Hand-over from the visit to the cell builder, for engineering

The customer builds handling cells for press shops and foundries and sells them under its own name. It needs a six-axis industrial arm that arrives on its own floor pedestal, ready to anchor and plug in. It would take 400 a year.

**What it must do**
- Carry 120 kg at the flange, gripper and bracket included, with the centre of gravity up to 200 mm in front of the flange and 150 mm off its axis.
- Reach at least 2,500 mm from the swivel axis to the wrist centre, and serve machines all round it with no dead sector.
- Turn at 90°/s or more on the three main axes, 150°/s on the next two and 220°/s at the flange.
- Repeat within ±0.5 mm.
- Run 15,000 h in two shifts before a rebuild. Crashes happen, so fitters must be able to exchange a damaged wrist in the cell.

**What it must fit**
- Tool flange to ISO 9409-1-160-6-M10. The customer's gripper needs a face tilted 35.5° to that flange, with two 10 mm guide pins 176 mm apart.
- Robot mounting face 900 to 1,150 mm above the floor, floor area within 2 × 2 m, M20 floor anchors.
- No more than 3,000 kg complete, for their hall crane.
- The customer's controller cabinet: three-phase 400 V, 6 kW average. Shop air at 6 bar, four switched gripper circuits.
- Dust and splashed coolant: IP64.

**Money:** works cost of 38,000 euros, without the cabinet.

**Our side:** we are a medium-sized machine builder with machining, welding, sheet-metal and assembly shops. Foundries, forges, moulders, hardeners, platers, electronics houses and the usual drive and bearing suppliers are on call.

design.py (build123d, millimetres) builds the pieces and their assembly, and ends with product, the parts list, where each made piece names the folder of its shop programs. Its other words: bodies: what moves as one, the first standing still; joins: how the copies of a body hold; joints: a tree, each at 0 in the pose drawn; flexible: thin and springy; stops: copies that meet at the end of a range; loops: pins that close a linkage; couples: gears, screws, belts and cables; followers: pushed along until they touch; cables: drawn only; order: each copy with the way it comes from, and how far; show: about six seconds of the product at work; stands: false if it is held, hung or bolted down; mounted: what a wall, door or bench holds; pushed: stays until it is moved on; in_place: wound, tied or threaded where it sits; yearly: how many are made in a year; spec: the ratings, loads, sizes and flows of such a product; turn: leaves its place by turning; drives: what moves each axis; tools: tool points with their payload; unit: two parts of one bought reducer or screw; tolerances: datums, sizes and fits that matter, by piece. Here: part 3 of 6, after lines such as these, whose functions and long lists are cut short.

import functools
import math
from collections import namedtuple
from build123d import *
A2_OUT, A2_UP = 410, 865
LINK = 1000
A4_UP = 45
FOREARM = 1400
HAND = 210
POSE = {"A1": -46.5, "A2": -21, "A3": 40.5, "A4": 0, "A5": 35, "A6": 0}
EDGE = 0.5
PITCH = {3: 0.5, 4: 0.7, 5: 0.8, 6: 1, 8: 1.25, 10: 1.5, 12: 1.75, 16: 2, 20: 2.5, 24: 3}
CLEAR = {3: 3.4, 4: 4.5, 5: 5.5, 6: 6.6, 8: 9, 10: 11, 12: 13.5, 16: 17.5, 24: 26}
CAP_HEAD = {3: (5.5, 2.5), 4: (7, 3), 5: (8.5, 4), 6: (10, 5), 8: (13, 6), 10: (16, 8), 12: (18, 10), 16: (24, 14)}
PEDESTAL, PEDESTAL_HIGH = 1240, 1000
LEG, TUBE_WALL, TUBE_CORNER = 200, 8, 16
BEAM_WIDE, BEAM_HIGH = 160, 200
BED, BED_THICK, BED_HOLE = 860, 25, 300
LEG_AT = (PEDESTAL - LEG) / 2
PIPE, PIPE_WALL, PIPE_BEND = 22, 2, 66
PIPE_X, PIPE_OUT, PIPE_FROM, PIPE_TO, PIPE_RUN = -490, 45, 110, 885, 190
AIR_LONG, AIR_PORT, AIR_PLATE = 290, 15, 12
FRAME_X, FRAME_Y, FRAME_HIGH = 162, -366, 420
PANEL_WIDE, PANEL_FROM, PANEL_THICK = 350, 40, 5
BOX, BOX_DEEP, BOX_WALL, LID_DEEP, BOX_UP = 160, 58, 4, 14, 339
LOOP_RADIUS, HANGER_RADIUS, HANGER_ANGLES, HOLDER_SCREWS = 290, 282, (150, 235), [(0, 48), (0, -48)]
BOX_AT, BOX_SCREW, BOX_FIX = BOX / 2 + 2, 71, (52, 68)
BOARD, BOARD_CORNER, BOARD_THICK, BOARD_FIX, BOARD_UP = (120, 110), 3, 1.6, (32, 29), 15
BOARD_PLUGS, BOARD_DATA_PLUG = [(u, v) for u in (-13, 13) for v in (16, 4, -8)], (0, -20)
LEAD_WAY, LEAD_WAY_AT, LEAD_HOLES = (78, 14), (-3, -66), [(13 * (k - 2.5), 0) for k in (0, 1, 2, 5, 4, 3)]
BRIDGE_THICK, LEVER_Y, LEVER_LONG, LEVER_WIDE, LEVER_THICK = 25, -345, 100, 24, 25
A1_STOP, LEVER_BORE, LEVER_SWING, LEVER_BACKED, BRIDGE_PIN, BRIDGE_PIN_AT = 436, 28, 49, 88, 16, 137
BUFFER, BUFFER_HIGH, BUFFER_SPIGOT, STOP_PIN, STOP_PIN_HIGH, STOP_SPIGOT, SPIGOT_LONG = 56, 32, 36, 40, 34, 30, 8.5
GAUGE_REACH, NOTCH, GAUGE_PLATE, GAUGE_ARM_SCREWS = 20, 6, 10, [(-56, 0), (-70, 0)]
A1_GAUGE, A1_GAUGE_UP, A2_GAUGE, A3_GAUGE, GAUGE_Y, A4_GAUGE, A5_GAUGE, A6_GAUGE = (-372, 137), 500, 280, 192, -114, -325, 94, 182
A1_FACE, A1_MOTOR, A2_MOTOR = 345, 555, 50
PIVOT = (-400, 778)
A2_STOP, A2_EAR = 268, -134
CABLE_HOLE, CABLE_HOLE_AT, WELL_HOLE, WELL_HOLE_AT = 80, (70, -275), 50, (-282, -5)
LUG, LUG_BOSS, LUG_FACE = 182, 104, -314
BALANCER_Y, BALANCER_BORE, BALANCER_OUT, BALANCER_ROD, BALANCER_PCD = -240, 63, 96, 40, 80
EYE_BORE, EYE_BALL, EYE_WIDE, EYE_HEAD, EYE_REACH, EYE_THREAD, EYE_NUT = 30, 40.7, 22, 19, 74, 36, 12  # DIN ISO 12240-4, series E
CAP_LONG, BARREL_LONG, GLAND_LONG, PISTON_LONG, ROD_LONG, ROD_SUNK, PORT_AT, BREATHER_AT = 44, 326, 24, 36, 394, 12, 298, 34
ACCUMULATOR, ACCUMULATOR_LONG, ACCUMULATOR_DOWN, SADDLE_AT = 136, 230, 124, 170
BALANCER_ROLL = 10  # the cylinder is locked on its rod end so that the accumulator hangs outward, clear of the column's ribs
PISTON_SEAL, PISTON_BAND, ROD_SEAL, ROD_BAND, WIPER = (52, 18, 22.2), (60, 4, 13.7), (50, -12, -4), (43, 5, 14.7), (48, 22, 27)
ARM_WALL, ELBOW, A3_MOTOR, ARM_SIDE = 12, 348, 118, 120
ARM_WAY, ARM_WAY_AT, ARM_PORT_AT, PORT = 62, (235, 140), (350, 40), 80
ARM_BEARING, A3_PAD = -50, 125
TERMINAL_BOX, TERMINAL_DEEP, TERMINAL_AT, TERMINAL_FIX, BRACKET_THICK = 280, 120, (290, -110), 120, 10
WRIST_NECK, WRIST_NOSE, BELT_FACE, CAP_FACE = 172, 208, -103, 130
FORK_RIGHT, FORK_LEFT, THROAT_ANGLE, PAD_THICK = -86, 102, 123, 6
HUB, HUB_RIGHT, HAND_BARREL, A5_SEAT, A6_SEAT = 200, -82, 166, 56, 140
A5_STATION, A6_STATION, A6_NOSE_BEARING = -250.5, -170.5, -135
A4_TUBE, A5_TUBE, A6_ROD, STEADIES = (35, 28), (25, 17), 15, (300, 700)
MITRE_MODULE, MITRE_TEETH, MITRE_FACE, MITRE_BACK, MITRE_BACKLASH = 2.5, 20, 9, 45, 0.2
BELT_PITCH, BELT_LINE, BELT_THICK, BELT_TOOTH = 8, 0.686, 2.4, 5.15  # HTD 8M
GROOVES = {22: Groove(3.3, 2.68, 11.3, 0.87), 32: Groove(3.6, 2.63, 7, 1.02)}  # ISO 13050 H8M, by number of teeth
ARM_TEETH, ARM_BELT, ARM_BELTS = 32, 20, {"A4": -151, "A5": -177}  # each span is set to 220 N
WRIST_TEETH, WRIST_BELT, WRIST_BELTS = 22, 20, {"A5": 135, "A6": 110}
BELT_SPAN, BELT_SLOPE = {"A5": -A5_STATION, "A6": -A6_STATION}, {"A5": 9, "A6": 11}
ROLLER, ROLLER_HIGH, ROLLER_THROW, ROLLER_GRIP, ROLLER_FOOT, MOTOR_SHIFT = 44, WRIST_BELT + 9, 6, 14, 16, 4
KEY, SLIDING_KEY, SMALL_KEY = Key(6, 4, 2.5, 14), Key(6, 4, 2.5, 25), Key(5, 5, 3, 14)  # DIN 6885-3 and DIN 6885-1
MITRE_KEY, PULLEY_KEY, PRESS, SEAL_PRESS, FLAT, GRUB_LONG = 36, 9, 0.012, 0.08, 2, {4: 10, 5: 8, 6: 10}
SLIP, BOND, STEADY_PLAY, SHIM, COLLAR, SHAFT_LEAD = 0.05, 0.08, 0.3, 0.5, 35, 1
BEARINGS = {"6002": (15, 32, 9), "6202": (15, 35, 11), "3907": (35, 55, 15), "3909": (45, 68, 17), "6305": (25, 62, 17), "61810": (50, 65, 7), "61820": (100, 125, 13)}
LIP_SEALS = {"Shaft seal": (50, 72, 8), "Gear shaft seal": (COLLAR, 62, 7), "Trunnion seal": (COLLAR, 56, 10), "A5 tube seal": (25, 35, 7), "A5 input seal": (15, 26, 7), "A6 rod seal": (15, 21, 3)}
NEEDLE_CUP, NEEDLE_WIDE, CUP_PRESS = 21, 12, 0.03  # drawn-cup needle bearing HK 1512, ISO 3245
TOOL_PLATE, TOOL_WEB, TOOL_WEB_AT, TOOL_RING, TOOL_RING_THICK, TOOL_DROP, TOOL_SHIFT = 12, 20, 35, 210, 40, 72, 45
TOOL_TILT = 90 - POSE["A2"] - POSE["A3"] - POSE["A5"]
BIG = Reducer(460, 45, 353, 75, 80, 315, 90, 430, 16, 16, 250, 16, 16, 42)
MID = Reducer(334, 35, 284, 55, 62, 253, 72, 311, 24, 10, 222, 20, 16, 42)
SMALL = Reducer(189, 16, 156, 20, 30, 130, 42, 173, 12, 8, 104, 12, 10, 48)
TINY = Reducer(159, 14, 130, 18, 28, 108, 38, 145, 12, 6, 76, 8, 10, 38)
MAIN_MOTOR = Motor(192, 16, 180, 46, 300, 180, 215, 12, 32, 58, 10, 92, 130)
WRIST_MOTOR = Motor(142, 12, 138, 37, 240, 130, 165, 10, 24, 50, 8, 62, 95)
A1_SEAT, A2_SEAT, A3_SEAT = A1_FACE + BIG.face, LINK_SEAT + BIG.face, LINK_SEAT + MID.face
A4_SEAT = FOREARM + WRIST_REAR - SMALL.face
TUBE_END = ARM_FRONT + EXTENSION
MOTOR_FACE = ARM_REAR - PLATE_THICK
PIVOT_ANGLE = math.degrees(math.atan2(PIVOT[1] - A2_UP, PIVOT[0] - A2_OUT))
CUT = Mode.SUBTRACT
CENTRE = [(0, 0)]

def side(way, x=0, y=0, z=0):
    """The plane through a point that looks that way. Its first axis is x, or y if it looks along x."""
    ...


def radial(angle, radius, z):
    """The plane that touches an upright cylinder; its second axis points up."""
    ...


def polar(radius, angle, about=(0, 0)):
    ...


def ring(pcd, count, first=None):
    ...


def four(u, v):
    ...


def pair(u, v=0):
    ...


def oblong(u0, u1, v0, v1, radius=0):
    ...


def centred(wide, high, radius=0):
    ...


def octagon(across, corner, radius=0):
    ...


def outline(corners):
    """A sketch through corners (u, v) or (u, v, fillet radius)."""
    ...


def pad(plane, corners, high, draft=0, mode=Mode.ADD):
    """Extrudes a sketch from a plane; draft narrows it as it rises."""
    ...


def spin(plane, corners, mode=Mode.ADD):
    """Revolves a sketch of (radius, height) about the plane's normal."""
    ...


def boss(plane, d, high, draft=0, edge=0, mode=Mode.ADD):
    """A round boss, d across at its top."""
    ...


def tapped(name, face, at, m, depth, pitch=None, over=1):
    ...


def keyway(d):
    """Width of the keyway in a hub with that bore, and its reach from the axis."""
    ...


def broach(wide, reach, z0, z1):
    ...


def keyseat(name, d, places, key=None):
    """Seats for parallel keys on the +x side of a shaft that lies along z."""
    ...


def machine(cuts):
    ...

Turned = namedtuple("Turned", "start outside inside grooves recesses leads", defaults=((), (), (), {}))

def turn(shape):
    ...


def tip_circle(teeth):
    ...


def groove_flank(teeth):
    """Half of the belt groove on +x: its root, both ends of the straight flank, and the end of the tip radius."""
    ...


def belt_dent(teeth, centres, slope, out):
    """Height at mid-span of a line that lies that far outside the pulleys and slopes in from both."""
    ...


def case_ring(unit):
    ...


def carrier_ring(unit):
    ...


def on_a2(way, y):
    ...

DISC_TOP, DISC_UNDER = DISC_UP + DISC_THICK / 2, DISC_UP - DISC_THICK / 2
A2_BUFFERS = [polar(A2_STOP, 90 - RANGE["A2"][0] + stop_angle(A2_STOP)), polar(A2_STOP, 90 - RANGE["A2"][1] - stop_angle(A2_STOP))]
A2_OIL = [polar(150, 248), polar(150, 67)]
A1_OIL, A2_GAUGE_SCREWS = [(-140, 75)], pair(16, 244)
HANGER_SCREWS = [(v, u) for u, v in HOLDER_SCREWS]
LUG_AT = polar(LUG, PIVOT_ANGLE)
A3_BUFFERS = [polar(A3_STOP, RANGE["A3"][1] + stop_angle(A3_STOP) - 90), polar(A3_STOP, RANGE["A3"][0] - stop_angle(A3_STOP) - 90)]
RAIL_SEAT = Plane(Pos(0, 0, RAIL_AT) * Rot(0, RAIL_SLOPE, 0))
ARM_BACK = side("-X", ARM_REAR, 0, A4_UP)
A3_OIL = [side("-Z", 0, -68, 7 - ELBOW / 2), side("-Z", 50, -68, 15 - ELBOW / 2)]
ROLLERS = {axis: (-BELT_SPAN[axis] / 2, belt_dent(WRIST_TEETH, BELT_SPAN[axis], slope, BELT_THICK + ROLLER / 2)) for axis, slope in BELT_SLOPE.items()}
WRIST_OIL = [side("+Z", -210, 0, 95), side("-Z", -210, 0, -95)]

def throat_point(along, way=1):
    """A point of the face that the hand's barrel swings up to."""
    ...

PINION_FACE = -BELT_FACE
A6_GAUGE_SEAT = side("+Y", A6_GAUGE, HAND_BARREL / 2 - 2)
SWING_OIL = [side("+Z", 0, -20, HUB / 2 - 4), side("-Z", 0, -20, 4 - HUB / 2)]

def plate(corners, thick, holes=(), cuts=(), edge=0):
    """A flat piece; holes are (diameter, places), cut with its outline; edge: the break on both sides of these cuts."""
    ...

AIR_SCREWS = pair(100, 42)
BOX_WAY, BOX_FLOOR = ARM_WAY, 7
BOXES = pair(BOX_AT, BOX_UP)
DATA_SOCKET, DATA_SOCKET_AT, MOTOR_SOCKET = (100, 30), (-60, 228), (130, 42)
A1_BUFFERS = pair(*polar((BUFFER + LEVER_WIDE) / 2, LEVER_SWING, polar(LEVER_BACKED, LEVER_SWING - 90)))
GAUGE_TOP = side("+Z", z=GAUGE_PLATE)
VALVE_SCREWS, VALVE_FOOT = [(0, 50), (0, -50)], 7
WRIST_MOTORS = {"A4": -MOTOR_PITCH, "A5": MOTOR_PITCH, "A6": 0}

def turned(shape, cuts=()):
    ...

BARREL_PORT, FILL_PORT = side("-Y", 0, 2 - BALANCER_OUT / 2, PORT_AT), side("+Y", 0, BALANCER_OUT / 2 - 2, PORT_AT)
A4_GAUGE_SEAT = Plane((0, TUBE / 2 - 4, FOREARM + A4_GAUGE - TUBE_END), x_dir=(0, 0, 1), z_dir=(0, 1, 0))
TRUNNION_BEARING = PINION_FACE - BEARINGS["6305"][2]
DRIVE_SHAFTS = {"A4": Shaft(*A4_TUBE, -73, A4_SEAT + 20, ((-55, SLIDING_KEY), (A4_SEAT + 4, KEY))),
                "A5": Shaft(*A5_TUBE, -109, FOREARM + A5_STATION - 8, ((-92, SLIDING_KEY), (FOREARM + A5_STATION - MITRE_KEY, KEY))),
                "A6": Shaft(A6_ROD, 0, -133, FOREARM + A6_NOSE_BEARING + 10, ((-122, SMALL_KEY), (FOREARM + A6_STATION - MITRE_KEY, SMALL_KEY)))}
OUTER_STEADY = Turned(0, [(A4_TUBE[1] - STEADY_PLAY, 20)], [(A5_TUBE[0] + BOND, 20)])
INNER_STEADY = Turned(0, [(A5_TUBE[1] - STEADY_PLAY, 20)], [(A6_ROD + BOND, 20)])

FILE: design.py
THRUST_LONG, SHORT_THRUST_LONG = 55.9, FOREARM + A6_STATION - MITRE_BACK - DRIVE_SHAFTS["A5"].end - 0.1
THRUST_SHAPE, SHORT_THRUST_SHAPE = [Turned(-long, [(24, -6), (20, 0)], [(A6_ROD + BOND, 0)]) for long in (THRUST_LONG, SHORT_THRUST_LONG)]


def make_outer_steady_bush():
    return turned(OUTER_STEADY)


def make_inner_steady_bush():
    return turned(INNER_STEADY)


def make_thrust_sleeve():
    return turned(THRUST_SHAPE)


def make_short_thrust_sleeve():
    return turned(SHORT_THRUST_SHAPE)


# A pulley's belt starts at z = 0. rim: the heights of its teeth; keyway: width, reach from the axis, from, to; grub: the set screw's thread, angle, height and the radii between which it lies.
Pulley = namedtuple("Pulley", "shape teeth rim keyway grub", defaults=(None, None))
Grub = namedtuple("Grub", "m angle z inner outer")
ARM_TIP, WRIST_TIP = tip_circle(ARM_TEETH), tip_circle(WRIST_TEETH)
ARM_RIM, WRIST_RIM = ARM_BELT + 1, WRIST_BELT + 1
A4_MOTOR_PULLEY = Pulley(Turned(-29, [(50, -3), (ARM_TIP + 8, -1), (ARM_TIP, ARM_RIM)], [(WRIST_MOTOR.shaft, ARM_RIM)]), ARM_TEETH, (-1, ARM_RIM),
                         (WRIST_MOTOR.key, 15.3, -29, ARM_RIM), Grub(6, 90, -14, WRIST_MOTOR.shaft / 2, 25))
A5_MOTOR_PULLEY = Pulley(Turned(-3, [(ARM_TIP + 8, -1), (ARM_TIP, ARM_RIM), (44, 42)], [(WRIST_MOTOR.shaft, 42)]), ARM_TEETH, (-1, ARM_RIM),
                         (WRIST_MOTOR.key, 15.3, -3, 42), Grub(6, 90, 32, WRIST_MOTOR.shaft / 2, 22))
# The A4 pulley runs in a double-row bearing in the forearm, and the A5 pulley in another inside it; both stay when the wrist is drawn off.
# A thin bearing in the mouth of the A4 pulley's rim carries the A5 pulley next to its belt
RIM_SEAT, RIM_BORE, RIM_WIDE = BEARINGS["61810"]
RIM_BEARING = ARM_BELTS["A4"] - 1 - ARM_BELTS["A5"]
A5_PULLEY = Pulley(Turned(-1, [(ARM_TIP, ARM_RIM), (ARM_TIP + 8, ARM_RIM + 2), (53, RIM_BEARING), (RIM_SEAT + PRESS, RIM_BEARING + RIM_WIDE + 1), (RIM_SEAT - 2, 73), (40, 75), (35 + PRESS, 99)], [(44, 67), (25 + SLIP, 99)],
                          leads={(25 + SLIP, 99): (2, 2)}), ARM_TEETH, (-1, ARM_RIM), (*keyway(25), 67, 99))
A4_PULLEY = Pulley(Turned(-1, [(ARM_TIP, ARM_RIM), (ARM_TIP + 8, ARM_RIM + 2), (70, 88), (51, 101), (45 + PRESS, 118)], [(RIM_BORE - PRESS, RIM_WIDE), (58, 49), (55 - PRESS, 64), (49, 76), (35 + SLIP, 118)], leads={(35 + SLIP, 118): (3, 4)}),
                   ARM_TEETH, (-1, ARM_RIM), (*keyway(35), 76, 118))
COLLAR_END, HOLLOW_END = WRIST_BELTS["A6"] - 3, WRIST_BELTS["A6"] + WRIST_RIM
INPUT_BEARING = HOLLOW_END - BEARINGS["6202"][2]
INPUT_SEAL_AT = INPUT_BEARING - 1
PULLEY_SHAFT = Pulley(Turned(21, [(25 + PRESS, PINION_FACE), (COLLAR, COLLAR_END), (WRIST_TIP, HOLLOW_END)], [(17, INPUT_SEAL_AT - LIP_SEALS["A5 input seal"][2]), (26, INPUT_BEARING), (BEARINGS["6202"][1], HOLLOW_END)]), WRIST_TEETH, (COLLAR_END - 0.5, HOLLOW_END))
PULLEY_SHAFT_CUTS = [keyseat("gear key", 25, [MITRE_KEY])]


def wrist_pulley(hole):
    return Pulley(Turned(-3, [(WRIST_TIP + 7, -1), (WRIST_TIP, WRIST_RIM)], [(hole, WRIST_RIM)]), WRIST_TEETH, (-1, WRIST_RIM),
                  (*keyway(hole), -3, WRIST_RIM), Grub(4, 180, WRIST_BELT / 2, hole / 2, WRIST_TIP / 2 - GROOVES[WRIST_TEETH].deep))


def grub_hole(grub):
    return [tapped("set screw", radial(grub.angle, grub.outer, grub.z), CENTRE, grub.m, grub.outer - grub.inner + 2.5, over=2)]


def belt_groove(teeth):
    groove, (root, foot, shoulder, tip) = GROOVES[teeth], groove_flank(teeth)
    below = lambda p: (p[0], -p[1])
    with BuildSketch(mode=Mode.PRIVATE) as sketch:
        with BuildLine():
            Line(foot, shoulder)
            RadiusArc(shoulder, tip, -groove.tip)
            Polyline(tip, (tip[0] + 1, tip[1]), (tip[0] + 1, 0))
            mirror(about=Plane.XZ)
            ThreePointArc(foot, root, below(foot))
        make_face()
    return sketch.sketch


def pulley(wheel):
    groove = belt_groove(wheel.teeth)
    with BuildPart() as piece:
        turn(wheel.shape)
        with BuildSketch(Plane.XY.offset(wheel.rim[0])):
            with PolarLocations(0, wheel.teeth):
                add(groove)
        extrude(amount=wheel.rim[1] - wheel.rim[0], mode=CUT)
        if wheel.keyway:
            broach(*wheel.keyway)
        if wheel.grub:
            machine(grub_hole(wheel.grub))
    return piece.part


def make_a4_motor_pulley():
    return pulley(A4_MOTOR_PULLEY)


def make_a5_motor_pulley():
    return pulley(A5_MOTOR_PULLEY)


def make_a4_pulley():
    return pulley(A4_PULLEY)


def make_a5_pulley():
    return pulley(A5_PULLEY)


def make_cross_pulley():
    return pulley(wrist_pulley(25))


def make_a5_input_pulley():
    return pulley(wrist_pulley(A6_ROD))


def make_a6_pulley_shaft():
    with BuildPart() as shaft:
        add(pulley(PULLEY_SHAFT))
        machine(PULLEY_SHAFT_CUTS)
    return shaft.part


# ---------------------------------------------------------------- bought units

def sleeve(outside, inside, z0, z1, edge=0):
    with BuildPart() as piece:
        spin(Plane.XY, oblong(inside / 2, outside / 2, z0, z1, edge))
    return piece.part


def thread(m, z0, z1, male=False, at=CENTRE, pitch=None, face=Plane.XY):
    return [{"male": male, "d": m, "pitch": pitch or PITCH[m], "from": list(face.from_local_coords((*p, z0))), "to": list(face.from_local_coords((*p, z1)))} for p in at]


def holes(face, places, d, depth):
    add([face * (Pos(*at, -depth) * Solid.make_cylinder(d / 2, depth)) for at in places], mode=CUT)


O_RING = 3


def make_reducer_case(unit, hole):
    """The pin ring, with the outer races of the main bearings and a groove for the O-ring."""
    r, s, g = unit.carrier / 2 + 0.03, unit.spigot / 2 - 0.02, -unit.sunk / 2
    with BuildPart() as case:
        spin(Plane.XY, [(r, -unit.sunk), (s - 1, -unit.sunk), (s, 2 - unit.sunk), (s, g - 2), (s - 2.4, g - 2), (s - 2.4, g + 2), (s, g + 2), (s, 0), (unit.flange / 2, 0), (unit.flange / 2, unit.thick, 1),
                        (s, unit.thick), (s, unit.front, 1), (r, unit.front), (r, unit.thick), (r - 2, unit.thick), (r - 2, 0), (r, 0)])
        holes(side("+Z", z=unit.thick), case_ring(unit), hole, unit.thick)
    return case.part


def carrier_seat(unit):
    """Where the heads of through bolts lie in the carrier."""
    return -20 if unit is BIG else -6


def make_reducer_carrier(unit, through=False, hollow=False):
    """The output carrier, which holds the cranks and the cycloid discs."""
    r, b, rear = unit.carrier / 2 - 0.02, unit.bore / 2, 2 - unit.sunk
    end = [(b + 3, unit.face), (b + 3, unit.face - 3), (b, unit.face - 3)] if hollow else [(0, unit.face), (0, unit.face - 8), (b, unit.face - 8)]
    with BuildPart() as carrier:
        spin(Plane.XY, [(b, rear), (r, rear), (r, -0.05), (r - 2, -0.05), (r - 2, unit.thick + 0.05), (r, unit.thick + 0.05), (r, unit.face - 0.6), (r - 0.6, unit.face), *end, (b, 10), (b + 4, 10), (b + 4, 0), (b, 0)])
        if through:
            holes(side("+Z", z=unit.face), carrier_ring(unit), CLEAR[unit.carrier_m], unit.face - rear)
            holes(side("-Z", z=rear), carrier_ring(unit), CAP_HEAD[unit.carrier_m][0] + 2, carrier_seat(unit) - rear)
        else:
            holes(side("+Z", z=unit.face), carrier_ring(unit), unit.carrier_m, 2 * unit.carrier_m)
    return carrier.part


A1_DRAIN = side("+Z", 50, 0, BIG.face)


def make_a1_carrier():
    """Its oil drains through the trunk and the pedestal's top."""
    with BuildPart() as carrier:
        add(make_reducer_carrier(BIG))
        holes(A1_DRAIN, CENTRE, 16, 15)
        holes(A1_DRAIN, CENTRE, 10, BIG.face + BIG.sunk)
    return carrier.part


def input_section(unit):
    b = unit.bore / 2 - 0.04
    return [(b, 0.05), (b + 3.5, 0.05), (b + 3.5, 9.95), (b, 9.95), (b, unit.face - 12)]


def make_main_input(unit, reach):
    """The input gear of a main reducer, with the keyed hub that takes the motor's shaft; the motor's flange lies reach behind the seat."""
    motor, rear = MAIN_MOTOR, 5 - reach
    with BuildPart() as gear:
        spin(Plane.XY, [(0, rear), (24, rear), (25, rear + 1), (25, 0.5 - unit.sunk), (unit.bore / 2 - 0.04, 0.5 - unit.sunk), *input_section(unit), (0, unit.face - 12)])
        boss(side("+Z", z=rear), motor.shaft + SLIP, motor.shaft_long - 4, mode=CUT)
        broach(motor.key, motor.shaft / 2 + 3.3, rear, rear + motor.shaft_long - 4)
    return gear.part


def make_wrist_input(unit, hole, keyed=True, seal_seat=0):
    """The hollow input of a wrist reducer, which comes greased and sealed."""
    rear = 2 - unit.sunk
    with BuildPart() as eccentric:
        spin(Plane.XY, [((hole + SLIP) / 2, rear), (unit.bore / 2 - 0.04, rear), *input_section(unit), ((hole + SLIP) / 2, unit.face - 12)])
        if seal_seat:
            spin(Plane.XY, oblong(hole / 2, hole / 2 + 1, unit.face - 12 - seal_seat, unit.face - 12))
        if keyed:
            broach(*keyway(hole), rear, unit.face - 12 - seal_seat)
        else:
            pad(side("+Z", z=rear), oblong(hole / 2 - FLAT + 0.02, hole, -hole / 2, hole / 2), unit.face - 12 - rear)
    return eccentric.part


def motor_stack(motor):
    """Heights of the front and rear of the stator, and of the rear bearing shield."""
    return -42, -42 - motor.stack, 50 - motor.long


def motor_plugs(motor):
    """Where the power and the resolver cable end, and each plug's diameter."""
    return [((0, motor.body / 2 + 22, 100 - motor.long), 28), ((0, motor.body / 2 + 22, 36 - motor.long), 24)]


def make_motor_housing(motor, shift=0):
    """shift: how far the slots in its flange let it move either way."""
    shield, room = motor_stack(motor)[2], motor.body / 2 - 10
    with BuildPart() as housing:
        pad(side("-Z"), octagon(motor.flange, motor.flange / 14, 4), motor.thick)
        pad(side("-Z"), octagon(motor.body, motor.corner, 5), -shield - 2)
        pad(side("-Z"), octagon(motor.body - 4, motor.corner, 5), -shield + 2)
        pad(side("-Z", z=shield), octagon(motor.body, motor.corner, 5), motor.long + shield - 8, 3)
        boss(side("-Z"), motor.body / 2, motor.long, edge=3)
        boss(Plane.XY, motor.spigot - 0.03, 3.5)
        r = motor.shaft / 2 + 2.03
        spin(Plane.XY, [(0, 4), (r, 4), (r, -20), (room, -20), (room, shield + 6), (10.03, shield + 6), (10.03, shield - 6), (28, shield - 6), (28, shield - 34), (0, shield - 34)], CUT)
        for x, y in ring(motor.pcd, 4):
            pad(side("-Z", x, y), centred(CLEAR[motor.m] + 2 * shift, CLEAR[motor.m], CLEAR[motor.m] / 2), motor.thick, mode=CUT)
        holes(side("-Z", z=-motor.long), CENTRE, motor.body / 2 - 20, 5)
        holes(side("-Z", z=8 - motor.long), ring(motor.body - 26, 4), 8, 3)
        for (x, y, z), d in motor_plugs(motor):
            pad(side("+Y", x, motor.body / 2 - 4, z), centred(d, d, 3), 26)
            boss(side("-X", x + d / 2 + 2, y, z), d + 2, 62, edge=2)
            boss(side("-X", x - 20, y, z), d - 10, 40, mode=CUT)
    return housing.part


def make_motor_stator(motor):
    front, rear, _ = motor_stack(motor)
    a, b = motor.rotor / 2 + 0.8, motor.body / 2 - 10
    with BuildPart() as stator:
        spin(Plane.XY, oblong(a, b, rear, front))
        spin(Plane.XY, oblong(a + 4, b - 8, rear - 16, front + 16, 6))
    return stator.part


def make_motor_rotor(motor):
    front, rear, shield = motor_stack(motor)
    with BuildPart() as rotor:
        turn(Turned(shield - 30, [(20, shield + 6.1), (26, rear), (motor.rotor, front), (motor.shaft + 10, -20.1), (motor.shaft + 4, 0), (motor.shaft + PRESS, motor.shaft_long)]))
        pad(side("+X", motor.shaft / 2 - 3, 0, motor.shaft_long / 2 + 2), centred(motor.key - 0.02, motor.shaft_long - 10, motor.key / 2 - 0.1), 6)
    return rotor.part


def make_motor_brake(motor):
    shield = motor_stack(motor)[2]
    return sleeve(motor.rotor + 30, 26.4, shield + 6, shield + 32)


def make_motor_resolver(motor):
    shield = motor_stack(motor)[2]
    return sleeve(56, 20.8, shield - 30, shield - 10)


@functools.cache
def mitre_teeth():
    """A straight mitre gear without its bore: the apex is the origin, and a tooth lies on +x."""
    m, pitch = MITRE_MODULE, MITRE_MODULE * MITRE_TEETH / 2
    cone, pressure = pitch * math.sqrt(2), math.radians(20)
    toe, involute = 1 - MITRE_FACE / cone, lambda a: math.tan(a) - a
    back = Plane((0, 0, 2 * pitch), x_dir=(1, 0, -1), z_dir=(1, 0, 1))

    def flank(radius, way):
        turned_by = (math.pi * m / 2 + MITRE_BACKLASH) / 2 / cone + involute(math.acos(min(cone * math.cos(pressure) / radius, 1))) - involute(pressure)
        return back.from_local_coords(polar(radius, way * math.degrees(turned_by)))

    def gap(size):
        a, b = ([flank(radius, way) * size for radius in (cone - 1.25 * m, cone * math.cos(pressure), cone, cone + 1.2 * m)] for way in (1, -1))
        return Wire([Edge.make_line(*a[:2]), Edge.make_three_point_arc(*a[1:]), Edge.make_line(a[3], b[3]), Edge.make_three_point_arc(*b[:0:-1]), Edge.make_line(b[1], b[0]), Edge.make_line(b[0], a[0])])

    heel = lambda height, size=1: ((pitch + height / math.sqrt(2)) * size, (pitch - height / math.sqrt(2)) * size)
    with BuildPart() as gear:
        spin(Plane.XY, [(0, heel(-1.5 * m, toe)[1]), heel(-1.5 * m, toe), heel(m, toe), heel(m), heel(-2.2 * m), (heel(-2.2 * m)[0], MITRE_BACK - 1), (17, MITRE_BACK - 1), (17, MITRE_BACK - SHIM), (0, MITRE_BACK - SHIM)])
        space = Solid.make_loft([gap(toe - 0.05), gap(1.05)], ruled=True)
        add([Rot(0, 0, (k + 0.5) * 360 / MITRE_TEETH) * space for k in range(MITRE_TEETH)], mode=CUT)
    return gear.part


def gear_grub(hole):
    return Grub(5, 90, MITRE_KEY + 1, hole / 2, 21.2)


def grub_thread(grub):
    return thread(grub.m, 0, grub.inner - grub.outer, face=radial(grub.angle, grub.outer, grub.z))


def make_mitre_gear(hole):
    with BuildPart() as gear:
        add(mitre_teeth())
        boss(Plane.XY, hole, MITRE_BACK, mode=CUT)
        broach(*keyway(hole), 0, MITRE_BACK)
        machine(grub_hole(gear_grub(hole)))
    return gear.part


def make_belt(teeth, centres, wide):
    """A toothed belt round two equal pulleys, at the origin and along +x."""
    d = tip_circle(teeth)
    with BuildPart() as belt:
        with BuildSketch():
            with Locations((centres / 2, 0)):
                SlotCenterToCenter(centres, d + 2 * BELT_THICK)
                SlotCenterToCenter(centres, d, mode=CUT)
                with GridLocations(BELT_PITCH, d - 1.6, round(centres / BELT_PITCH) - 5, 2):
                    Circle(BELT_TOOTH / 2)
        extrude(amount=wide)
    return belt.part


def make_wrist_belt(axis):
    """Its roller presses the +y span in."""
    centres, slope, r = BELT_SPAN[axis], BELT_SLOPE[axis], WRIST_TIP / 2

    def loop(out):
        a = r + out
        shoulder = a * math.tan(math.radians(45 + slope / 2))
        return [(-a, -a, a), (centres + a, -a, a), (centres + a, shoulder, a), (centres / 2, belt_dent(WRIST_TEETH, centres, slope, out), ROLLER / 2 + BELT_THICK - out), (-a, shoulder, a)]
    teeth = [(k + 0.5) * BELT_PITCH * way for k in range(int(centres / BELT_PITCH / 2) - 2) for way in (1, -1)]
    with BuildPart() as belt:
        with BuildSketch():
            add(outline(loop(BELT_THICK)))
            add(outline(loop(0)), mode=CUT)
            with Locations(*[(centres / 2 + u, v) for u in teeth for v in (0.8 - r, belt_dent(WRIST_TEETH, centres - 2 * abs(u), slope, -0.8))]):
                Circle(BELT_TOOTH / 2)
        extrude(amount=WRIST_BELT)
    return belt.part


def roller_race(play):
    return [(15 + play, ROLLER_HIGH), (15 + play, ROLLER_HIGH - 7 + play), (16 + play, ROLLER_HIGH - 7 + play), (16 + play, 12 - play), (15 + play, 12 - play), (15 + play, 5)]


def make_roller_hub():
    """Turned about its screw, it gives 1.5 mm of belt or takes up 2."""
    with BuildPart() as hub:
        spin(Plane.XY, [(0, ROLLER_HIGH), *roller_race(0), (0, 5)])
        boss(side("+Z", ROLLER_THROW), ROLLER_FOOT, 5)
        with Locations(side("+Z", ROLLER_THROW, 0, ROLLER_HIGH)):
            CounterBoreHole(4.2, 7, ROLLER_HIGH - ROLLER_GRIP)
    return hub.part


def make_roller():
    r, low = ROLLER / 2, WRIST_BELTS["A6"] + BELT_FACE - 0.5
    with BuildPart() as roller:
        spin(Plane.XY, [*roller_race(0.04), (r + 2, 5), (r + 2, low), (r, low), (r, low + WRIST_BELT + 1), (r + 2, low + WRIST_BELT + 1), (r + 2, ROLLER_HIGH)])
    return roller.part


def make_bearing_ring(name, outer):
    hole, outside, wide = BEARINGS[name]
    race = hole + 0.32 * (outside - hole)
    return sleeve(outside, race + 0.06, 0, wide, EDGE) if outer else sleeve(race, hole, 0, wide, EDGE)


def make_needle_bearing():
    return sleeve(NEEDLE_CUP + CUP_PRESS, A6_ROD + SLIP, 0, NEEDLE_WIDE, EDGE)


def make_key(size):
    with BuildPart() as key:
        with BuildSketch(Plane.YZ):
            SlotOverall(size.long, size.wide, rotation=90)
        extrude(amount=size.high)
    return key.part


COUPLING_GRUB = Grub(5, 180, MOTOR_FACE + 28, WRIST_MOTOR.shaft / 2, 20)


def make_coupling():
    """It is fast on the motor, and slides on the drive shaft as the forearm warms."""
    motor, near = WRIST_MOTOR, MOTOR_FACE + WRIST_MOTOR.shaft_long + 1
    with BuildPart() as coupling:
        turn(Turned(MOTOR_FACE + 6, [(40, near + 22)], [(motor.shaft, near), (A6_ROD + SLIP, near + 22)], leads={(A6_ROD + SLIP, near + 22): (2, 2)}))
        pad(side("-Z", z=near), oblong(-motor.key / 2, motor.key / 2, 0, motor.shaft / 2 + 3.3), motor.shaft_long, mode=CUT)
        broach(*keyway(A6_ROD), near, near + 22)
        machine(grub_hole(COUPLING_GRUB))
    return coupling.part


def make_o_ring(inside):
    with BuildPart() as o_ring:
        Torus((inside + O_RING) / 2, O_RING / 2)
    return o_ring.part


def make_shaft_seal(name):
    """Its back lies on z = 0, and the oil below."""
    shaft, outside, wide = LIP_SEALS[name]
    a, b, t = shaft / 2, (outside + SEAL_PRESS) / 2, min(2, (outside - shaft) / 8)
    with BuildPart() as seal:
        spin(Plane.XY, [(a + t / 2, 0), (b, 0), (b, -wide), (b - t, -wide), (b - t, -t), (a + 1.5 * t, -t), (a + t, t / 2 - wide), (a - 0.1, t / 2 - wide), (a - 0.1, 1.5 * t - wide)])
    return seal.part


def make_groove_ring(groove, face, play=0.1):
    """A seal or guide band that fills its groove up to the diameter on which it slides."""
    d, z0, z1 = groove
    return sleeve(max(d, face), min(d, face), z0 + play, z1 - play)


def make_rod_seal():
    """A U-cup that opens toward the oil."""
    d, z0, z1 = ROD_SEAL
    a, b, lips, back = BALANCER_ROD / 2, d / 2, z0 + 0.5, z1 - 0.5
    with BuildPart() as seal:
        spin(Plane.XY, [(a - 0.8, lips), (a + 1, lips), (a + 2.3, lips + 3.5), (b - 1.4, lips), (b, lips), (b, back), (a + 0.1, back)])
    return seal.part


def make_sealing_cap(d, deep):
    with BuildPart() as cap:
        spin(Plane.XY, [(0, 0), (d / 2, 0, 1), (d / 2, -deep), (d / 2 - 2.5, -deep), (d / 2 - 2.5, -2.5), (0, -2.5)])
    return cap.part


def make_buffer():
    return turned(Turned(-SPIGOT_LONG, [(BUFFER_SPIGOT - SLIP, 0), (BUFFER, BUFFER_HIGH)], [(17, BUFFER_HIGH - 17), (26, BUFFER_HIGH)]))


def make_rod_end_ball():
    with BuildPart() as ball:
        Sphere(EYE_BALL / 2)
        spin(Plane.XY, oblong(EYE_BORE / 2, EYE_BALL, -EYE_WIDE / 2, EYE_WIDE / 2), Mode.INTERSECT)
    return ball.part


def make_rod_end():
    with BuildPart() as end:
        spin(side("+X"), oblong(0, 36.5, -EYE_HEAD / 2, EYE_HEAD / 2))
        spin(Plane.XY, [(0, 25), (9, 25), (9, 37), (10.5, 39), (10.5, 43), (12, 45), (12, EYE_REACH + EYE_THREAD), (0, EYE_REACH + EYE_THREAD)])
        Sphere(EYE_BALL / 2 + 0.03, rotation=(0, 90, 0), mode=CUT)
    return end.part


ADAPTOR_DROP = ACCUMULATOR_DOWN - BALANCER_OUT / 2 + 2
GAUGE_PORT, RELIEF_PORT = side("-X", -22, 0, ADAPTOR_DROP), side("+X", 22, 0, ADAPTOR_DROP)


def make_accumulator_adaptor():
    """An adjustable elbow: its stud goes into the barrel, and the accumulator into its side."""
    with BuildPart() as adaptor:
        spin(Plane.XY, [(0, -12), (8, -12), (8, 0), (12, 0), (12, 6), (17, 6), (17, ADAPTOR_DROP), (0, ADAPTOR_DROP)])
        pad(side("+Z", z=ADAPTOR_DROP - 22), centred(44, 44, 4), 44)
        boss(side("+Z", z=-12), 8, ADAPTOR_DROP + 12, mode=CUT)
        boss(side("-Y", 0, 4, ADAPTOR_DROP), 24, 26, mode=CUT)
        for port in (GAUGE_PORT, RELIEF_PORT):
            holes(port, CENTRE, 10, 9)
            holes(port, CENTRE, 5, 21)
    return adaptor.part


def make_pressure_gauge():
    return turned(Turned(-8, [(10, 0), (16, 10), (40, 34)]))


def make_saddle():
    """Two bands that draw the accumulator and the barrel on to a block between them."""
    with BuildPart() as saddle:
        pad(Plane.XY, oblong(-25, 25, -ACCUMULATOR_DOWN, 0), 25)
        for wall, mode in ((2, Mode.ADD), (0, CUT)):
            for y, d in ((0, BALANCER_OUT), (-ACCUMULATOR_DOWN, ACCUMULATOR)):
                boss(side("+Z", y=y), d + 2 * wall, 25, mode=mode)
    return saddle.part


def make_accumulator():
    r = ACCUMULATOR / 2
    with BuildPart() as vessel:
        spin(Plane.XY, [(0, -15), (12, -15), (12, 0), (21, 0), (21, 16), (r, 22, 44), (r, ACCUMULATOR_LONG - 6, 52), (13, ACCUMULATOR_LONG), (13, ACCUMULATOR_LONG + 16, 2), (0, ACCUMULATOR_LONG + 16)])
        spin(Plane.XY, [(0, -15), (5, -15), (5, 24), (r - 7, 30, 42), (r - 7, ACCUMULATOR_LONG - 12, 48), (0, ACCUMULATOR_LONG - 8)], CUT)
    return vessel.part


def make_lifting_eye():
    with BuildPart() as eye:
        spin(Plane.XY, [(0, -27), (8, -27), (8, 0), (17.5, 0), (17.5, 6), (10, 12), (0, 12)])
        add(Solid.make_torus(24.5, 7, side("+Y", z=33)))
    return eye.part


def make_plug(m, long, head, high, socket=0, hole=0):
    """A screwed fitting with a round head: plug, gland or union."""
    with BuildPart() as plug:
        spin(Plane.XY, [(hole / 2, -long), (m / 2, -long), (m / 2, 0), (head / 2, 0), (head / 2, high, min(high, head) / 8), (hole / 2, high)])
        if socket:
            pad(side("-Z", z=high), ring(socket / math.cos(math.pi / 6), 6), 0.55 * high, mode=CUT)
    return plug.part


def make_cartridge():
    """Its pin is drawn at rest; the probe pushes it out by up to 6 mm."""
    with BuildPart() as cartridge:
        add(make_plug(8, 8, 12, 11))
        spin(Plane.XY, [(0, -GAUGE_REACH), (0.5, -GAUGE_REACH), (2, 2 - GAUGE_REACH), (2, -8), (0, -8)])
    return cartridge.part


@functools.cache
def make_screw(standard, m, long):
    if standard == "ISO4762":
        return make_plug(m, long, CAP_HEAD[m][0], m, CAP_HEAD[m][1])
    with BuildPart() as bolt:
        pad(Plane.XY, ring(1.5 * m / math.cos(math.pi / 6), 6, 0), 0.625 * m)
        boss(side("-Z"), m, long)
    return bolt.part


def make_nut(m, flats, high, insert=0):
    with BuildPart() as nut:
        pad(Plane.XY, ring(flats / math.cos(math.pi / 6), 6, 0), high)
        if insert:
            boss(side("+Z", z=high), 0.8 * flats, insert, 20)
        boss(Plane.XY, m, high + insert, mode=CUT)
    return nut.part


def make_grommet(d, long):
    """It lines the whole bore, and ends in a round lip beyond it."""
    with BuildPart() as grommet:
        spin(Plane.XY, [(d / 2 - 4, -long, 2.5), (d / 2, -long, 1), (d / 2, 0), (d / 2 + 3, 0), (d / 2 + 3, 2.5, 1), (d / 2 - 4, 2.5, 2)])
    return grommet.part


# Cables that pass each sealing insert: diameter, places
POWER_WAYS = [(12, ring(36, 6, 0)), (6, pair(4))]
ARM_WAYS = [(12, ring(34, 4, 0)), (7, ring(34, 4))]
TOOL_WAYS = [(6, ring(21, 4, 225)), (9, [(0, 0), (-15, 0)])]


def make_insert(long, wide, deep, ways):
    """A split rubber insert that seals and grips each cable."""
    with BuildPart() as insert:
        pad(side("-Z"), centred(long, wide, wide / 2), deep)
        pad(Plane.XY, centred(long + 4, wide + 4, wide / 2 + 2), 3)
        for d, places in ways:
            holes(side("+Z", z=3), places, d, deep + 3)
    return insert.part


def make_conduit_fitting():
    with BuildPart() as fitting:
        spin(Plane.XY, [(HOSE / 2, -20), (ARM_WAY / 2, -20, 1), (ARM_WAY / 2, 0), (ARM_WAY / 2 + 6, 0), (ARM_WAY / 2 + 6, 14, 3), (HOSE / 2, 14, 3)])
    return fitting.part


def make_earth_lug():
    with BuildPart() as lug:
        pad(Plane.XY, [(-8, -8, 7), (8, -8, 7), (15, -2), (15, 2), (8, 8, 7), (-8, 8, 7)], 1)
        spin(side("+X", z=4.6), oblong(3, 4.5, 13, 25))
        holes(side("+Z", z=1), CENTRE, 8.4, 1)
    return lug.part


def make_set_screw(m):
    with BuildPart() as screw:
        spin(Plane.XY, [(0, -GRUB_LONG[m]), (0.4 * m, -GRUB_LONG[m]), (m / 2, 0.1 * m - GRUB_LONG[m]), (m / 2, 0), (0, 0)])
        pad(side("-Z"), ring(m / 2 / math.cos(math.pi / 6), 6), 0.39 * GRUB_LONG[m], mode=CUT)
    return screw.part


def make_dowel(d, long):
    return turned(Turned(0, [(d, long)]))


def make_diamond_pin(d, long, shank, play):
    """Its head is relieved along x, so that it only clocks what a round pin has centred."""
    with BuildPart() as pin:
        turn(Turned(0, [(d + 0.03, shank - 1), (d - 1, shank), (d - play, long)]))
        for way in (1, -1):
            pad(side("+Z", z=shank), [(0.1 * way * d, 0.55 * d), (0.36 * way * d, 0), (0.1 * way * d, -0.55 * d), (way * d, -0.55 * d), (way * d, 0.55 * d)], long - shank, mode=CUT)
    return pin.part


def make_standoff():
    with BuildPart() as standoff:
        pad(Plane.XY, ring(6.3, 6), BOARD_UP)
        boss(side("-Z"), 3, 5)
        holes(side("+Z", z=BOARD_UP), CENTRE, 3, 8)
    return standoff.part


HOLDER_HIGH, HOLDER_FOOT, HOSE = 52, 8, 56  # corrugated conduit


def make_hose_holder():
    with BuildPart() as holder:
        pad(Plane.XY, centred(40, 116, 8), HOLDER_FOOT)
        pad(Plane.XY, centred(30, 40, 4), HOLDER_HIGH - HOSE / 2 - 2)
        spin(side("+X", z=HOLDER_HIGH), oblong(HOSE / 2 + 1, HOSE / 2 + 11, -18, 18, 4))
        holes(side("+Z", z=HOLDER_FOOT), HOLDER_SCREWS, CLEAR[8], HOLDER_FOOT)
    return holder.part


def make_hanger():
    with BuildPart() as hanger:
        pad(Plane.XY, centred(116, 40, 8), HOLDER_FOOT)
        pad(Plane.XY, centred(30, 30, 4), HOLDER_HIGH - HOSE / 2 - 2)
        spin(side("+X", z=HOLDER_HIGH), oblong(HOSE / 2 + 1, HOSE / 2 + 6, -18, 18, 2))
        holes(side("+Z", z=HOLDER_FOOT), HANGER_SCREWS, CLEAR[8], HOLDER_FOOT)
    return hanger.part


BOX_SIDES = {1: side("+X", BOX / 2, BOARD_DATA_PLUG[1], 44), -1: side("-X", -BOX / 2, 0, 33)}
STRIP_SCREWS = pair(55)
STRIP_UP = 48


def box_threads(hand):
    lid = thread(5, BOX_DEEP, BOX_DEEP - 14, at=four(BOX_SCREW, BOX_SCREW))
    if hand > 0:
        return lid + thread(3, BOX_FLOOR, 1, at=four(*BOARD_FIX)) + thread(16, 0, -BOX_WALL, pitch=1.5, face=BOX_SIDES[1])
    return lid + thread(4, BOX_FLOOR, 0, at=pair(55, STRIP_UP)) + thread(4, 0, -BOX_WALL - 2, at=pair(MOTOR_SOCKET[0] / 2 - 5), face=BOX_SIDES[-1])


def make_junction_box(hand):
    inside, post = BOX / 2 - BOX_WALL, BOX_SCREW - 7
    with BuildPart() as box:
        pad(Plane.XY, centred(BOX, BOX, 7), BOX_DEEP)
        pad(side("+Z", z=BOX_FLOOR), oblong(-inside, inside, -post, post, 3), BOX_DEEP, mode=CUT)
        pad(side("+Z", z=BOX_FLOOR), oblong(-post, post, -inside, inside, 3), BOX_DEEP, mode=CUT)
        holes(side("+Z", z=BOX_FLOOR), four(*BOX_FIX), CLEAR[5], BOX_FLOOR)
        if hand > 0:
            pad(side("+Z", *LEAD_WAY_AT), centred(*LEAD_WAY, LEAD_WAY[1] / 2), BOX_FLOOR, mode=CUT)
        else:
            holes(side("+Z", z=BOX_FLOOR), CENTRE, BOX_WAY, BOX_FLOOR)
            pad(BOX_SIDES[-1].offset(-BOX_WALL), centred(MOTOR_SOCKET[0] - 34, MOTOR_SOCKET[1] - 12), BOX_WALL, mode=CUT)
        add([Solid.make_cylinder(t["d"] / 2, math.dist(t["from"], t["to"]), Plane(tuple(t["from"]), z_dir=Vector(t["to"]) - Vector(t["from"]))) for t in box_threads(hand)], mode=CUT)
    return box.part


def make_box_lid():
    with BuildPart() as lid:
        pad(Plane.XY, centred(BOX, BOX, 7), LID_DEEP)
        fillet(lid.faces().sort_by(Axis.Z)[-1].edges(), 3)
        pad(Plane.XY, octagon(BOX - 2 * BOX_WALL, 24), LID_DEEP - 3, mode=CUT)
        with Locations(side("+Z", z=LID_DEEP)), Locations(*four(BOX_SCREW, BOX_SCREW)):
            CounterBoreHole(CLEAR[5] / 2, 5, 5)
    return lid.part


# Contacts: diameter, places. Nine large ones for A1 to A3 and one for earth; nine small ones for A4 to A6, two for the brakes and a spare
POWER_CONTACTS = [(6, [(13 * k - 42, v) for k in range(5) for v in (-7, 7)]), (3, [(8 * k + 21, v) for k in range(4) for v in (-9, 0, 9)])]
DATA_CONTACTS = [(3, [(8 * k, v) for k in range(-3, 4) for v in (-5, 5)])]


def make_socket(long, wide, contacts):
    with BuildPart() as socket:
        pad(Plane.XY, centred(long, wide, 4), 4)
        pad(Plane.XY, centred(long - 22, wide - 2, 4), 26)
        pad(side("+Z", z=14), centred(long - 28, wide - 8, 2), 12, mode=CUT)
        pad(Plane.XY, centred(long - 34, wide - 12, 2), 10, mode=CUT)
        for d, places in contacts:
            holes(side("+Z", z=14), places, d, 3)
        holes(side("+Z", z=4), pair(long / 2 - 5), CLEAR[4], 4)
    return socket.part

def make_terminal_strip():
    with BuildPart() as strip:
        pad(Plane.XY, centred(122, 24), 3)
        with Locations((0, 0, 17)), GridLocations(8, 0, 12, 1):
            Box(7.4, 26, 30)
        holes(side("+Z", z=3), STRIP_SCREWS, CLEAR[4], 3)
    return strip.part


def make_terminal_box():
    with BuildPart() as box:
        pad(Plane.XY, centred(TERMINAL_BOX, TERMINAL_BOX, 5), TERMINAL_DEEP)
        pad(side("+Z", z=2), centred(TERMINAL_BOX - 4, TERMINAL_BOX - 4, 3), TERMINAL_DEEP - 8, mode=CUT)
        pad(side("+Z", z=2), centred(TERMINAL_BOX - 26, TERMINAL_BOX - 26, 3), TERMINAL_DEEP, mode=CUT)
        with Locations((60, 0, 24)), GridLocations(0, 9, 1, 24):
            Box(44, 8, 46)
        underside = side("+Y", 0, TERMINAL_BOX / 2, TERMINAL_DEEP / 2)
        pad(underside, centred(200, 70, 6), 2)
        for u, v in four(90, 25):
            boss(Plane(underside.location * Pos(u, v)), 9, 5, edge=2)
        holes(side("+Z", z=2), four(TERMINAL_FIX, TERMINAL_FIX), CLEAR[6], 2)
        holes(side("+Z", z=2), [(TERMINAL_WAY, 0)], WELL_HOLE, 2)
        holes(side("+Z", z=TERMINAL_DEEP), TERMINAL_SCREWS, 5, 6)
    return box.part


TERMINAL_SCREWS, TERMINAL_WAY = four(TERMINAL_BOX / 2 - 8, 90), -40


def make_resolver_board():
    return plate(centred(*BOARD, BOARD_CORNER), BOARD_THICK, [(3.2, four(*BOARD_FIX))])


def make_terminal_lid():
    return plate(centred(TERMINAL_BOX, TERMINAL_BOX, 5), 2, [(CLEAR[5], TERMINAL_SCREWS)])


def make_valve():
    with BuildPart() as valve:
        pad(Plane.XY, centred(40, 114, 4), VALVE_FOOT)
        pad(Plane.XY, centred(38, 84, 3), 66)
        pad(side("+Z", y=-22), centred(32, 36, 4), 128)
        boss(side("+Z", y=22), 26, 104, edge=3)
        holes(side("+Z", z=VALVE_FOOT), VALVE_SCREWS, CLEAR[5], VALVE_FOOT)
    return valve.part


def make_regulator():
    with BuildPart() as regulator:
        pad(Plane.XY, centred(70, 114, 4), VALVE_FOOT)
        pad(Plane.XY, centred(66, 66, 8), 84)
        boss(side("+X", -58, 0, 54), 50, 116, edge=5)
        boss(Plane.XY, 44, 134, edge=8)
        boss(side("-Y", z=78), 62, 42, edge=3)
        holes(side("+Z", z=VALVE_FOOT), VALVE_SCREWS, CLEAR[5], VALVE_FOOT)
    return regulator.part


AIR_OUT = PIPE_OUT + (LEG - BEAM_WIDE) / 2 - AIR_PLATE


def make_air_unit():
    """Filter, regulator and lubricator on a wall bracket."""
    with BuildPart() as unit:
        pad(Plane.XY, oblong(-115, 115, -20, 54, 4), 5)
        pad(Plane.XY, oblong(-112, 112, -19, 19, 3), AIR_OUT + 20)
        boss(side("+X", -AIR_LONG / 2, 0, AIR_OUT), 34, AIR_LONG)
        boss(side("+X", 0, 0, AIR_OUT), 16, AIR_LONG / 2 + 110)
        for x in (-62, 76):
            pad(side("+Z", x, 0, AIR_OUT - 38), centred(76, 60, 6), 76)
            boss(side("-Y", x, 0, AIR_OUT), 58, 150, edge=22)
            boss(side("+Y", x, 0, AIR_OUT), 28, 66, edge=5)
        boss(side("+X", -AIR_LONG / 2, 0, AIR_OUT), PIPE, AIR_PORT, mode=CUT)
        holes(side("+Z", z=5), AIR_SCREWS, CLEAR[8], 5)
    return unit.part


def make_pipe_clamp():
    with BuildPart() as clamp:
        pad(Plane.XY, centred(76, 70, 3), 5)
        pad(side("+Y", y=-28), [(-32, 0), (32, 0), (32, -PIPE_OUT - 26, 10), (-32, -PIPE_OUT - 26, 10)], 56)
        boss(side("+Y", 0, -40, PIPE_OUT), PIPE, 80, mode=CUT)
    return clamp.part


# ---------------------------------------------------------------- places

def at(frame, plane):
    return frame * plane.location


BASE = Pos(0, 0, PEDESTAL_HIGH + BED_THICK)
COLUMN = BASE * Rot(0, 0, 90 + POSE["A1"])
LINK_ARM = COLUMN * Pos(A2_OUT, 0, A2_UP) * Rot(0, POSE["A2"], 0)
ARM = LINK_ARM * Pos(0, 0, LINK) * Rot(0, POSE["A3"], 0)
WRIST = ARM * Pos(FOREARM, 0, A4_UP) * Rot(POSE["A4"], 0, 0)
SWING = WRIST * Rot(0, POSE["A5"], 0)
TOOL = SWING * Rot(POSE["A6"], 0, 0)

ARM_LINE = at(ARM, side("+X", z=A4_UP))
SHAFT_LINE = ARM_LINE * Rot(0, 0, POSE["A4"])
HALF_TOOTH = Rot(0, 0, 180 / MITRE_TEETH)
BACKWARD = Rot(180, 0, 0)
CROSS = {"A5": at(WRIST, side("-Y", A5_STATION)), "A6": at(WRIST, side("-Y", A6_STATION))}
A5_RIGHT, A5_LEFT = at(WRIST, side("-Y")), at(WRIST, side("+Y"))
HUB_LINE, HAND_LINE, FLANGE_LINE = at(SWING, side("-Y")), at(SWING, side("+X")), at(TOOL, side("+X"))
APEX = {"A5": SHAFT_LINE * Pos(0, 0, FOREARM + A5_STATION) * BACKWARD, "A6": SHAFT_LINE * Pos(0, 0, FOREARM + A6_STATION) * BACKWARD}

CASE = {"A1": at(COLUMN, side("-Z", z=A1_SEAT)), "A2": at(COLUMN, on_a2("-Y", A2_SEAT)), "A3": at(ARM, side("-Y", y=A3_SEAT)),
        "A4": ARM_LINE * Pos(0, 0, A4_SEAT), "A5": at(SWING, side("+Y", y=A5_SEAT)), "A6": HAND_LINE * Pos(0, 0, A6_SEAT)}
CARRIER = {"A1": at(BASE, side("-Z", z=A1_SEAT)), "A2": at(LINK_ARM, side("-Y", y=A2_SEAT)), "A3": at(LINK_ARM, side("-Y", 0, A3_SEAT, LINK)),
           "A4": SHAFT_LINE * Pos(0, 0, A4_SEAT), "A5": A5_LEFT * Pos(0, 0, A5_SEAT), "A6": FLANGE_LINE * Pos(0, 0, A6_SEAT)}
MOTOR = {"A1": at(COLUMN, side("-Z", z=A1_MOTOR)) * Rot(0, 0, 90), "A2": at(COLUMN, on_a2("-Y", A2_MOTOR)) * Rot(0, 0, 90), "A3": at(ARM, side("-Y", y=A3_MOTOR)) * Rot(0, 0, -90),
         **{axis: ARM_LINE * Pos(0, z, MOTOR_FACE) * Rot(0, 0, -90) for axis, z in WRIST_MOTORS.items()}}
REACH = {"A1": A1_MOTOR - A1_SEAT, "A2": A2_MOTOR - A2_SEAT, "A3": A3_MOTOR - A3_SEAT}
MAIN_AXES, WRIST_AXES = ("A1", "A2", "A3"), ("A4", "A5", "A6")
UNITS = {"A1": BIG, "A2": BIG, "A3": MID, "A4": SMALL, "A5": SMALL, "A6": TINY}

ROD_EYE = polar(LUG, PIVOT_ANGLE - POSE["A2"], (A2_OUT, A2_UP))
EYES = math.dist(PIVOT, ROD_EYE)
CYLINDER = at(COLUMN, Plane((PIVOT[0], BALANCER_Y, PIVOT[1]), x_dir=(0, 1, 0), z_dir=(ROD_EYE[0] - PIVOT[0], 0, ROD_EYE[1] - PIVOT[1])))
BARREL_AT, PISTON_AT = EYE_REACH + CAP_LONG, EYES - EYE_REACH - ROD_LONG - PISTON_LONG + ROD_SUNK
CYLINDER_CAP = CYLINDER * Rot(0, 0, -BALANCER_ROLL) * Pos(0, 0, EYE_REACH)
BARREL, PISTON = CYLINDER_CAP * Pos(0, 0, CAP_LONG), CYLINDER * Pos(0, 0, PISTON_AT)
GLAND, ADAPTOR = BARREL * Pos(0, 0, BARREL_LONG), at(BARREL, BARREL_PORT)
PIVOT_LINE, LUG_LINE = at(COLUMN, side("-Y", PIVOT[0], 0, PIVOT[1])), at(LINK_ARM, side("-Y", LUG_AT[0], 0, LUG_AT[1]))
ROD_ENDS = [CYLINDER, CYLINDER * Pos(0, 0, EYES) * BACKWARD]

PANEL = at(BASE, side("-Y", y=FRAME_Y))
RIGHT_BOX, LEFT_BOX = (PANEL * Pos(x, z, PANEL_THICK) for x, z in BOXES)
BRIDGE = BASE * Pos(0, LEVER_Y, FRAME_HIGH + BRIDGE_THICK)
PLATE = at(ARM, ARM_BACK)
BRACKET = ARM_LINE * Pos(0, 0, MOTOR_FACE - BRACKET_THICK)
TERMINALS = at(ARM, side("-X", MOTOR_FACE - BRACKET_THICK, *TERMINAL_AT))
RAIL = at(ARM, RAIL_SEAT)
COVER = A5_RIGHT * Pos(0, 0, -BELT_FACE)
TENSIONERS = {axis: COVER * Pos(*place, WRIST_BELTS[axis] - WRIST_BELTS["A6"]) for axis, place in ROLLERS.items()}
TOOL_FACE = TOOL * Pos(HAND + TOOL_PLATE, 0, 0)
RING = at(TOOL_FACE * Rot(0, TOOL_TILT, 0), side("+X", TOOL_DROP, 0, TOOL_SHIFT))
AIR = side("-Y", PIPE_X + PIPE_RUN + AIR_LONG / 2 - AIR_PORT, -LEG_AT - BEAM_WIDE / 2, PIPE_TO).location
QUARTERS = [Rot(0, 0, 90 * k) for k in range(4)]

# The five pairs of 6305 bearings: the apex of their gear, the places of the second bearing and of the shim, the body and the two seats of the outer rings, the body and piece of the inner rings
# The shims are picked at assembly: the one behind each gear sets its mesh, the one behind a bearing leaves 0.05 to 0.1 of end play.
GEAR_SHAFTS = [(APEX["A5"], MITRE_BACK + 17, MITRE_BACK + 34, "wrist", ["Wrist body-1"] * 2, ("A5 shaft", "A5 drive shaft-1")),
               (CROSS["A5"], PINION_FACE - 17 - SHIM, PINION_FACE - SHIM, "wrist", ["Wrist body-1"] * 2, ("A5 cross shaft", "Long gear shaft-1")),
               (CROSS["A6"], PINION_FACE - 17 - SHIM, PINION_FACE - SHIM, "wrist", ["Wrist body-1"] * 2, ("A6 cross shaft", "Short gear shaft-1")),
               (HUB_LINE, TRUNNION_BEARING, MITRE_BACK + 17, "hand", ["Swing housing-1", "Trunnion-1"], ("A6 pulley shaft", "A6 pulley shaft-1")),
               (HAND_LINE, PINION_FACE - 17 - SHIM, PINION_FACE - SHIM, "hand", ["Swing housing-1"] * 2, ("A6 input", "Long gear shaft-2"))]
BALL_BEARINGS = {
    "6305": [(frame * Pos(0, 0, z), body, seat, *shaft) for frame, second, _, body, seats, shaft in GEAR_SHAFTS for z, seat in zip((MITRE_BACK, second), seats)],
    "6002": [(at(WRIST, side("+X", A6_NOSE_BEARING)), "wrist", "Wrist body-1", "A6 shaft", "A6 drive shaft-1")],
    "6202": [(A5_RIGHT * Pos(0, 0, INPUT_BEARING), "A6 pulley shaft", "A6 pulley shaft-1", "A5 input", "A5 input shaft-1")],
    "61810": [(ARM_LINE * Pos(0, 0, ARM_BELTS["A5"] + RIM_BEARING), "A4 shaft", "A4 pulley-1", "A5 shaft", "A5 pulley-1")],
    "3907": [(ARM_LINE * Pos(0, 0, ARM_BELTS["A4"] + 49), "A4 shaft", "A4 pulley-1", "A5 shaft", "A5 pulley-1")],
    "3909": [(ARM_LINE * Pos(0, 0, ARM_BEARING), "forearm", "Forearm housing-1", "A4 shaft", "A4 pulley-1")],
    "61820": [(A5_RIGHT * Pos(0, 0, PINION_FACE - 13), "wrist", "Wrist body-1", "hand", "Trunnion-1")]}
KEYS = [(frame * Pos(d / 2 - key.sunk, 0, z), body, key) for frame, d, places, body in (
    (ARM_LINE, 35, DRIVE_SHAFTS["A4"].keys, "A4 shaft"), (SHAFT_LINE, 25, DRIVE_SHAFTS["A5"].keys, "A5 shaft"), (SHAFT_LINE, A6_ROD, DRIVE_SHAFTS["A6"].keys, "A6 shaft"),
    (CROSS["A5"] * HALF_TOOTH, 25, [(MITRE_KEY, KEY), (WRIST_BELTS["A5"] + PULLEY_KEY, KEY)], "A5 cross shaft"),
    (CROSS["A6"] * HALF_TOOTH, 25, [(MITRE_KEY, KEY), (WRIST_BELTS["A6"] + PULLEY_KEY, KEY)], "A6 cross shaft"),
    (HAND_LINE * HALF_TOOTH, 25, [(MITRE_KEY, KEY), (WRIST_BELTS["A5"] + PULLEY_KEY, KEY)], "A6 input"),
    (HUB_LINE, 25, [(MITRE_KEY, KEY)], "A6 pulley shaft"), (A5_RIGHT, A6_ROD, [(WRIST_BELTS["A5"] + WRIST_BELT - PULLEY_KEY, SMALL_KEY)], "A5 input")) for z, key in places]
PULLEYS = {"A4 rotor": (MOTOR["A4"] * Pos(0, 0, ARM_BELTS["A4"] - MOTOR_FACE), A4_MOTOR_PULLEY), "A5 rotor": (MOTOR["A5"] * Pos(0, 0, ARM_BELTS["A5"] - MOTOR_FACE), A5_MOTOR_PULLEY),
           "A4 shaft": (ARM_LINE * Pos(0, 0, ARM_BELTS["A4"]), A4_PULLEY), "A5 shaft": (SHAFT_LINE * Pos(0, 0, ARM_BELTS["A5"]), A5_PULLEY),
           **{f"{axis} cross shaft": (CROSS[axis] * HALF_TOOTH * Pos(0, 0, y), wrist_pulley(25)) for axis, y in WRIST_BELTS.items()},
           "A5 input": (A5_RIGHT * Pos(0, 0, WRIST_BELTS["A5"] + WRIST_BELT) * BACKWARD, wrist_pulley(A6_ROD))}
GEARS = {"A5 shaft": APEX["A5"], "A5 cross shaft": CROSS["A5"] * HALF_TOOTH, "A6 cross shaft": CROSS["A6"] * HALF_TOOTH, "A6 pulley shaft": HUB_LINE, "A6 input": HAND_LINE * HALF_TOOTH}
HUBS = {**{(body, "pulley"): (frame, wheel.grub) for body, (frame, wheel) in PULLEYS.items() if wheel.grub}, **{(body, "gear"): (frame, gear_grub(25)) for body, frame in GEARS.items()},
        ("A6 shaft", "gear"): (APEX["A6"], gear_grub(A6_ROD)), ("A6 shaft", "coupling"): (SHAFT_LINE, COUPLING_GRUB)}
GRUBS = [(at(frame, radial(grub.angle, grub.inner + GRUB_LONG[grub.m], grub.z)), body, grub.m) for (body, _), (frame, grub) in HUBS.items()]
STOP_SEAT = at(COLUMN, side("-Z", A1_STOP, 0, DISC_UNDER + 2))
BUFFERS = [frame * Pos(*p) for frame, places in ((BRIDGE, A1_BUFFERS), (at(COLUMN, on_a2("-Y", A2_EAR)), A2_BUFFERS), (CASE["A3"], A3_BUFFERS)) for p in places]
PADS = [at(WRIST, Plane((x, 0, z), x_dir=(0, 1, 0), z_dir=(math.sin(math.radians(THROAT_ANGLE)), 0, -way * math.cos(math.radians(THROAT_ANGLE))))) for way in (1, -1) for x, z in [throat_point(116, way)]]
# Each main reducer, the wrist (2 l) and the hand (1 l) has a bath of ISO VG 220 gear oil, with a plug to fill and a plug to drain it.
OIL_PLUGS = [COLUMN * Pos(*A1_OIL[0], A1_MOTOR - 12), *[at(COLUMN, on_a2("+Y", 6)) * Pos(*p) for p in A2_OIL],
             *[at(frame, port) for frame, ports in ((ARM, A3_OIL), (WRIST, WRIST_OIL), (SWING, SWING_OIL), (CARRIER["A1"], [A1_DRAIN])) for port in ports]]
# The holders stay on for life; each axis's offset from its notch is measured once, and kept on the resolver board.
GAUGE_HOLDERS = {"A2": at(COLUMN, on_a2("-Y", GAUGE_Y)) * Pos(0, A2_GAUGE), "A3": at(ARM, side("-Y", 0, GAUGE_Y, -A3_GAUGE)), "A4": at(ARM_LINE * Pos(0, 0, TUBE_END), A4_GAUGE_SEAT), "A6": at(SWING, A6_GAUGE_SEAT)}
GAUGES = [COLUMN * Pos(*A1_GAUGE, A1_GAUGE_UP), GAUGE_HOLDERS["A2"] * BACKWARD, GAUGE_HOLDERS["A3"] * BACKWARD, at(GAUGE_HOLDERS["A4"], GAUGE_TOP), COVER * Pos(A5_GAUGE, 0), at(GAUGE_HOLDERS["A6"], GAUGE_TOP)]
SEALS = [COLUMN * Pos(0, 0, A1_MOTOR - 8), at(COLUMN, on_a2("+Y", A2_MOTOR - 8)), at(ARM, side("+Y", y=-48))]
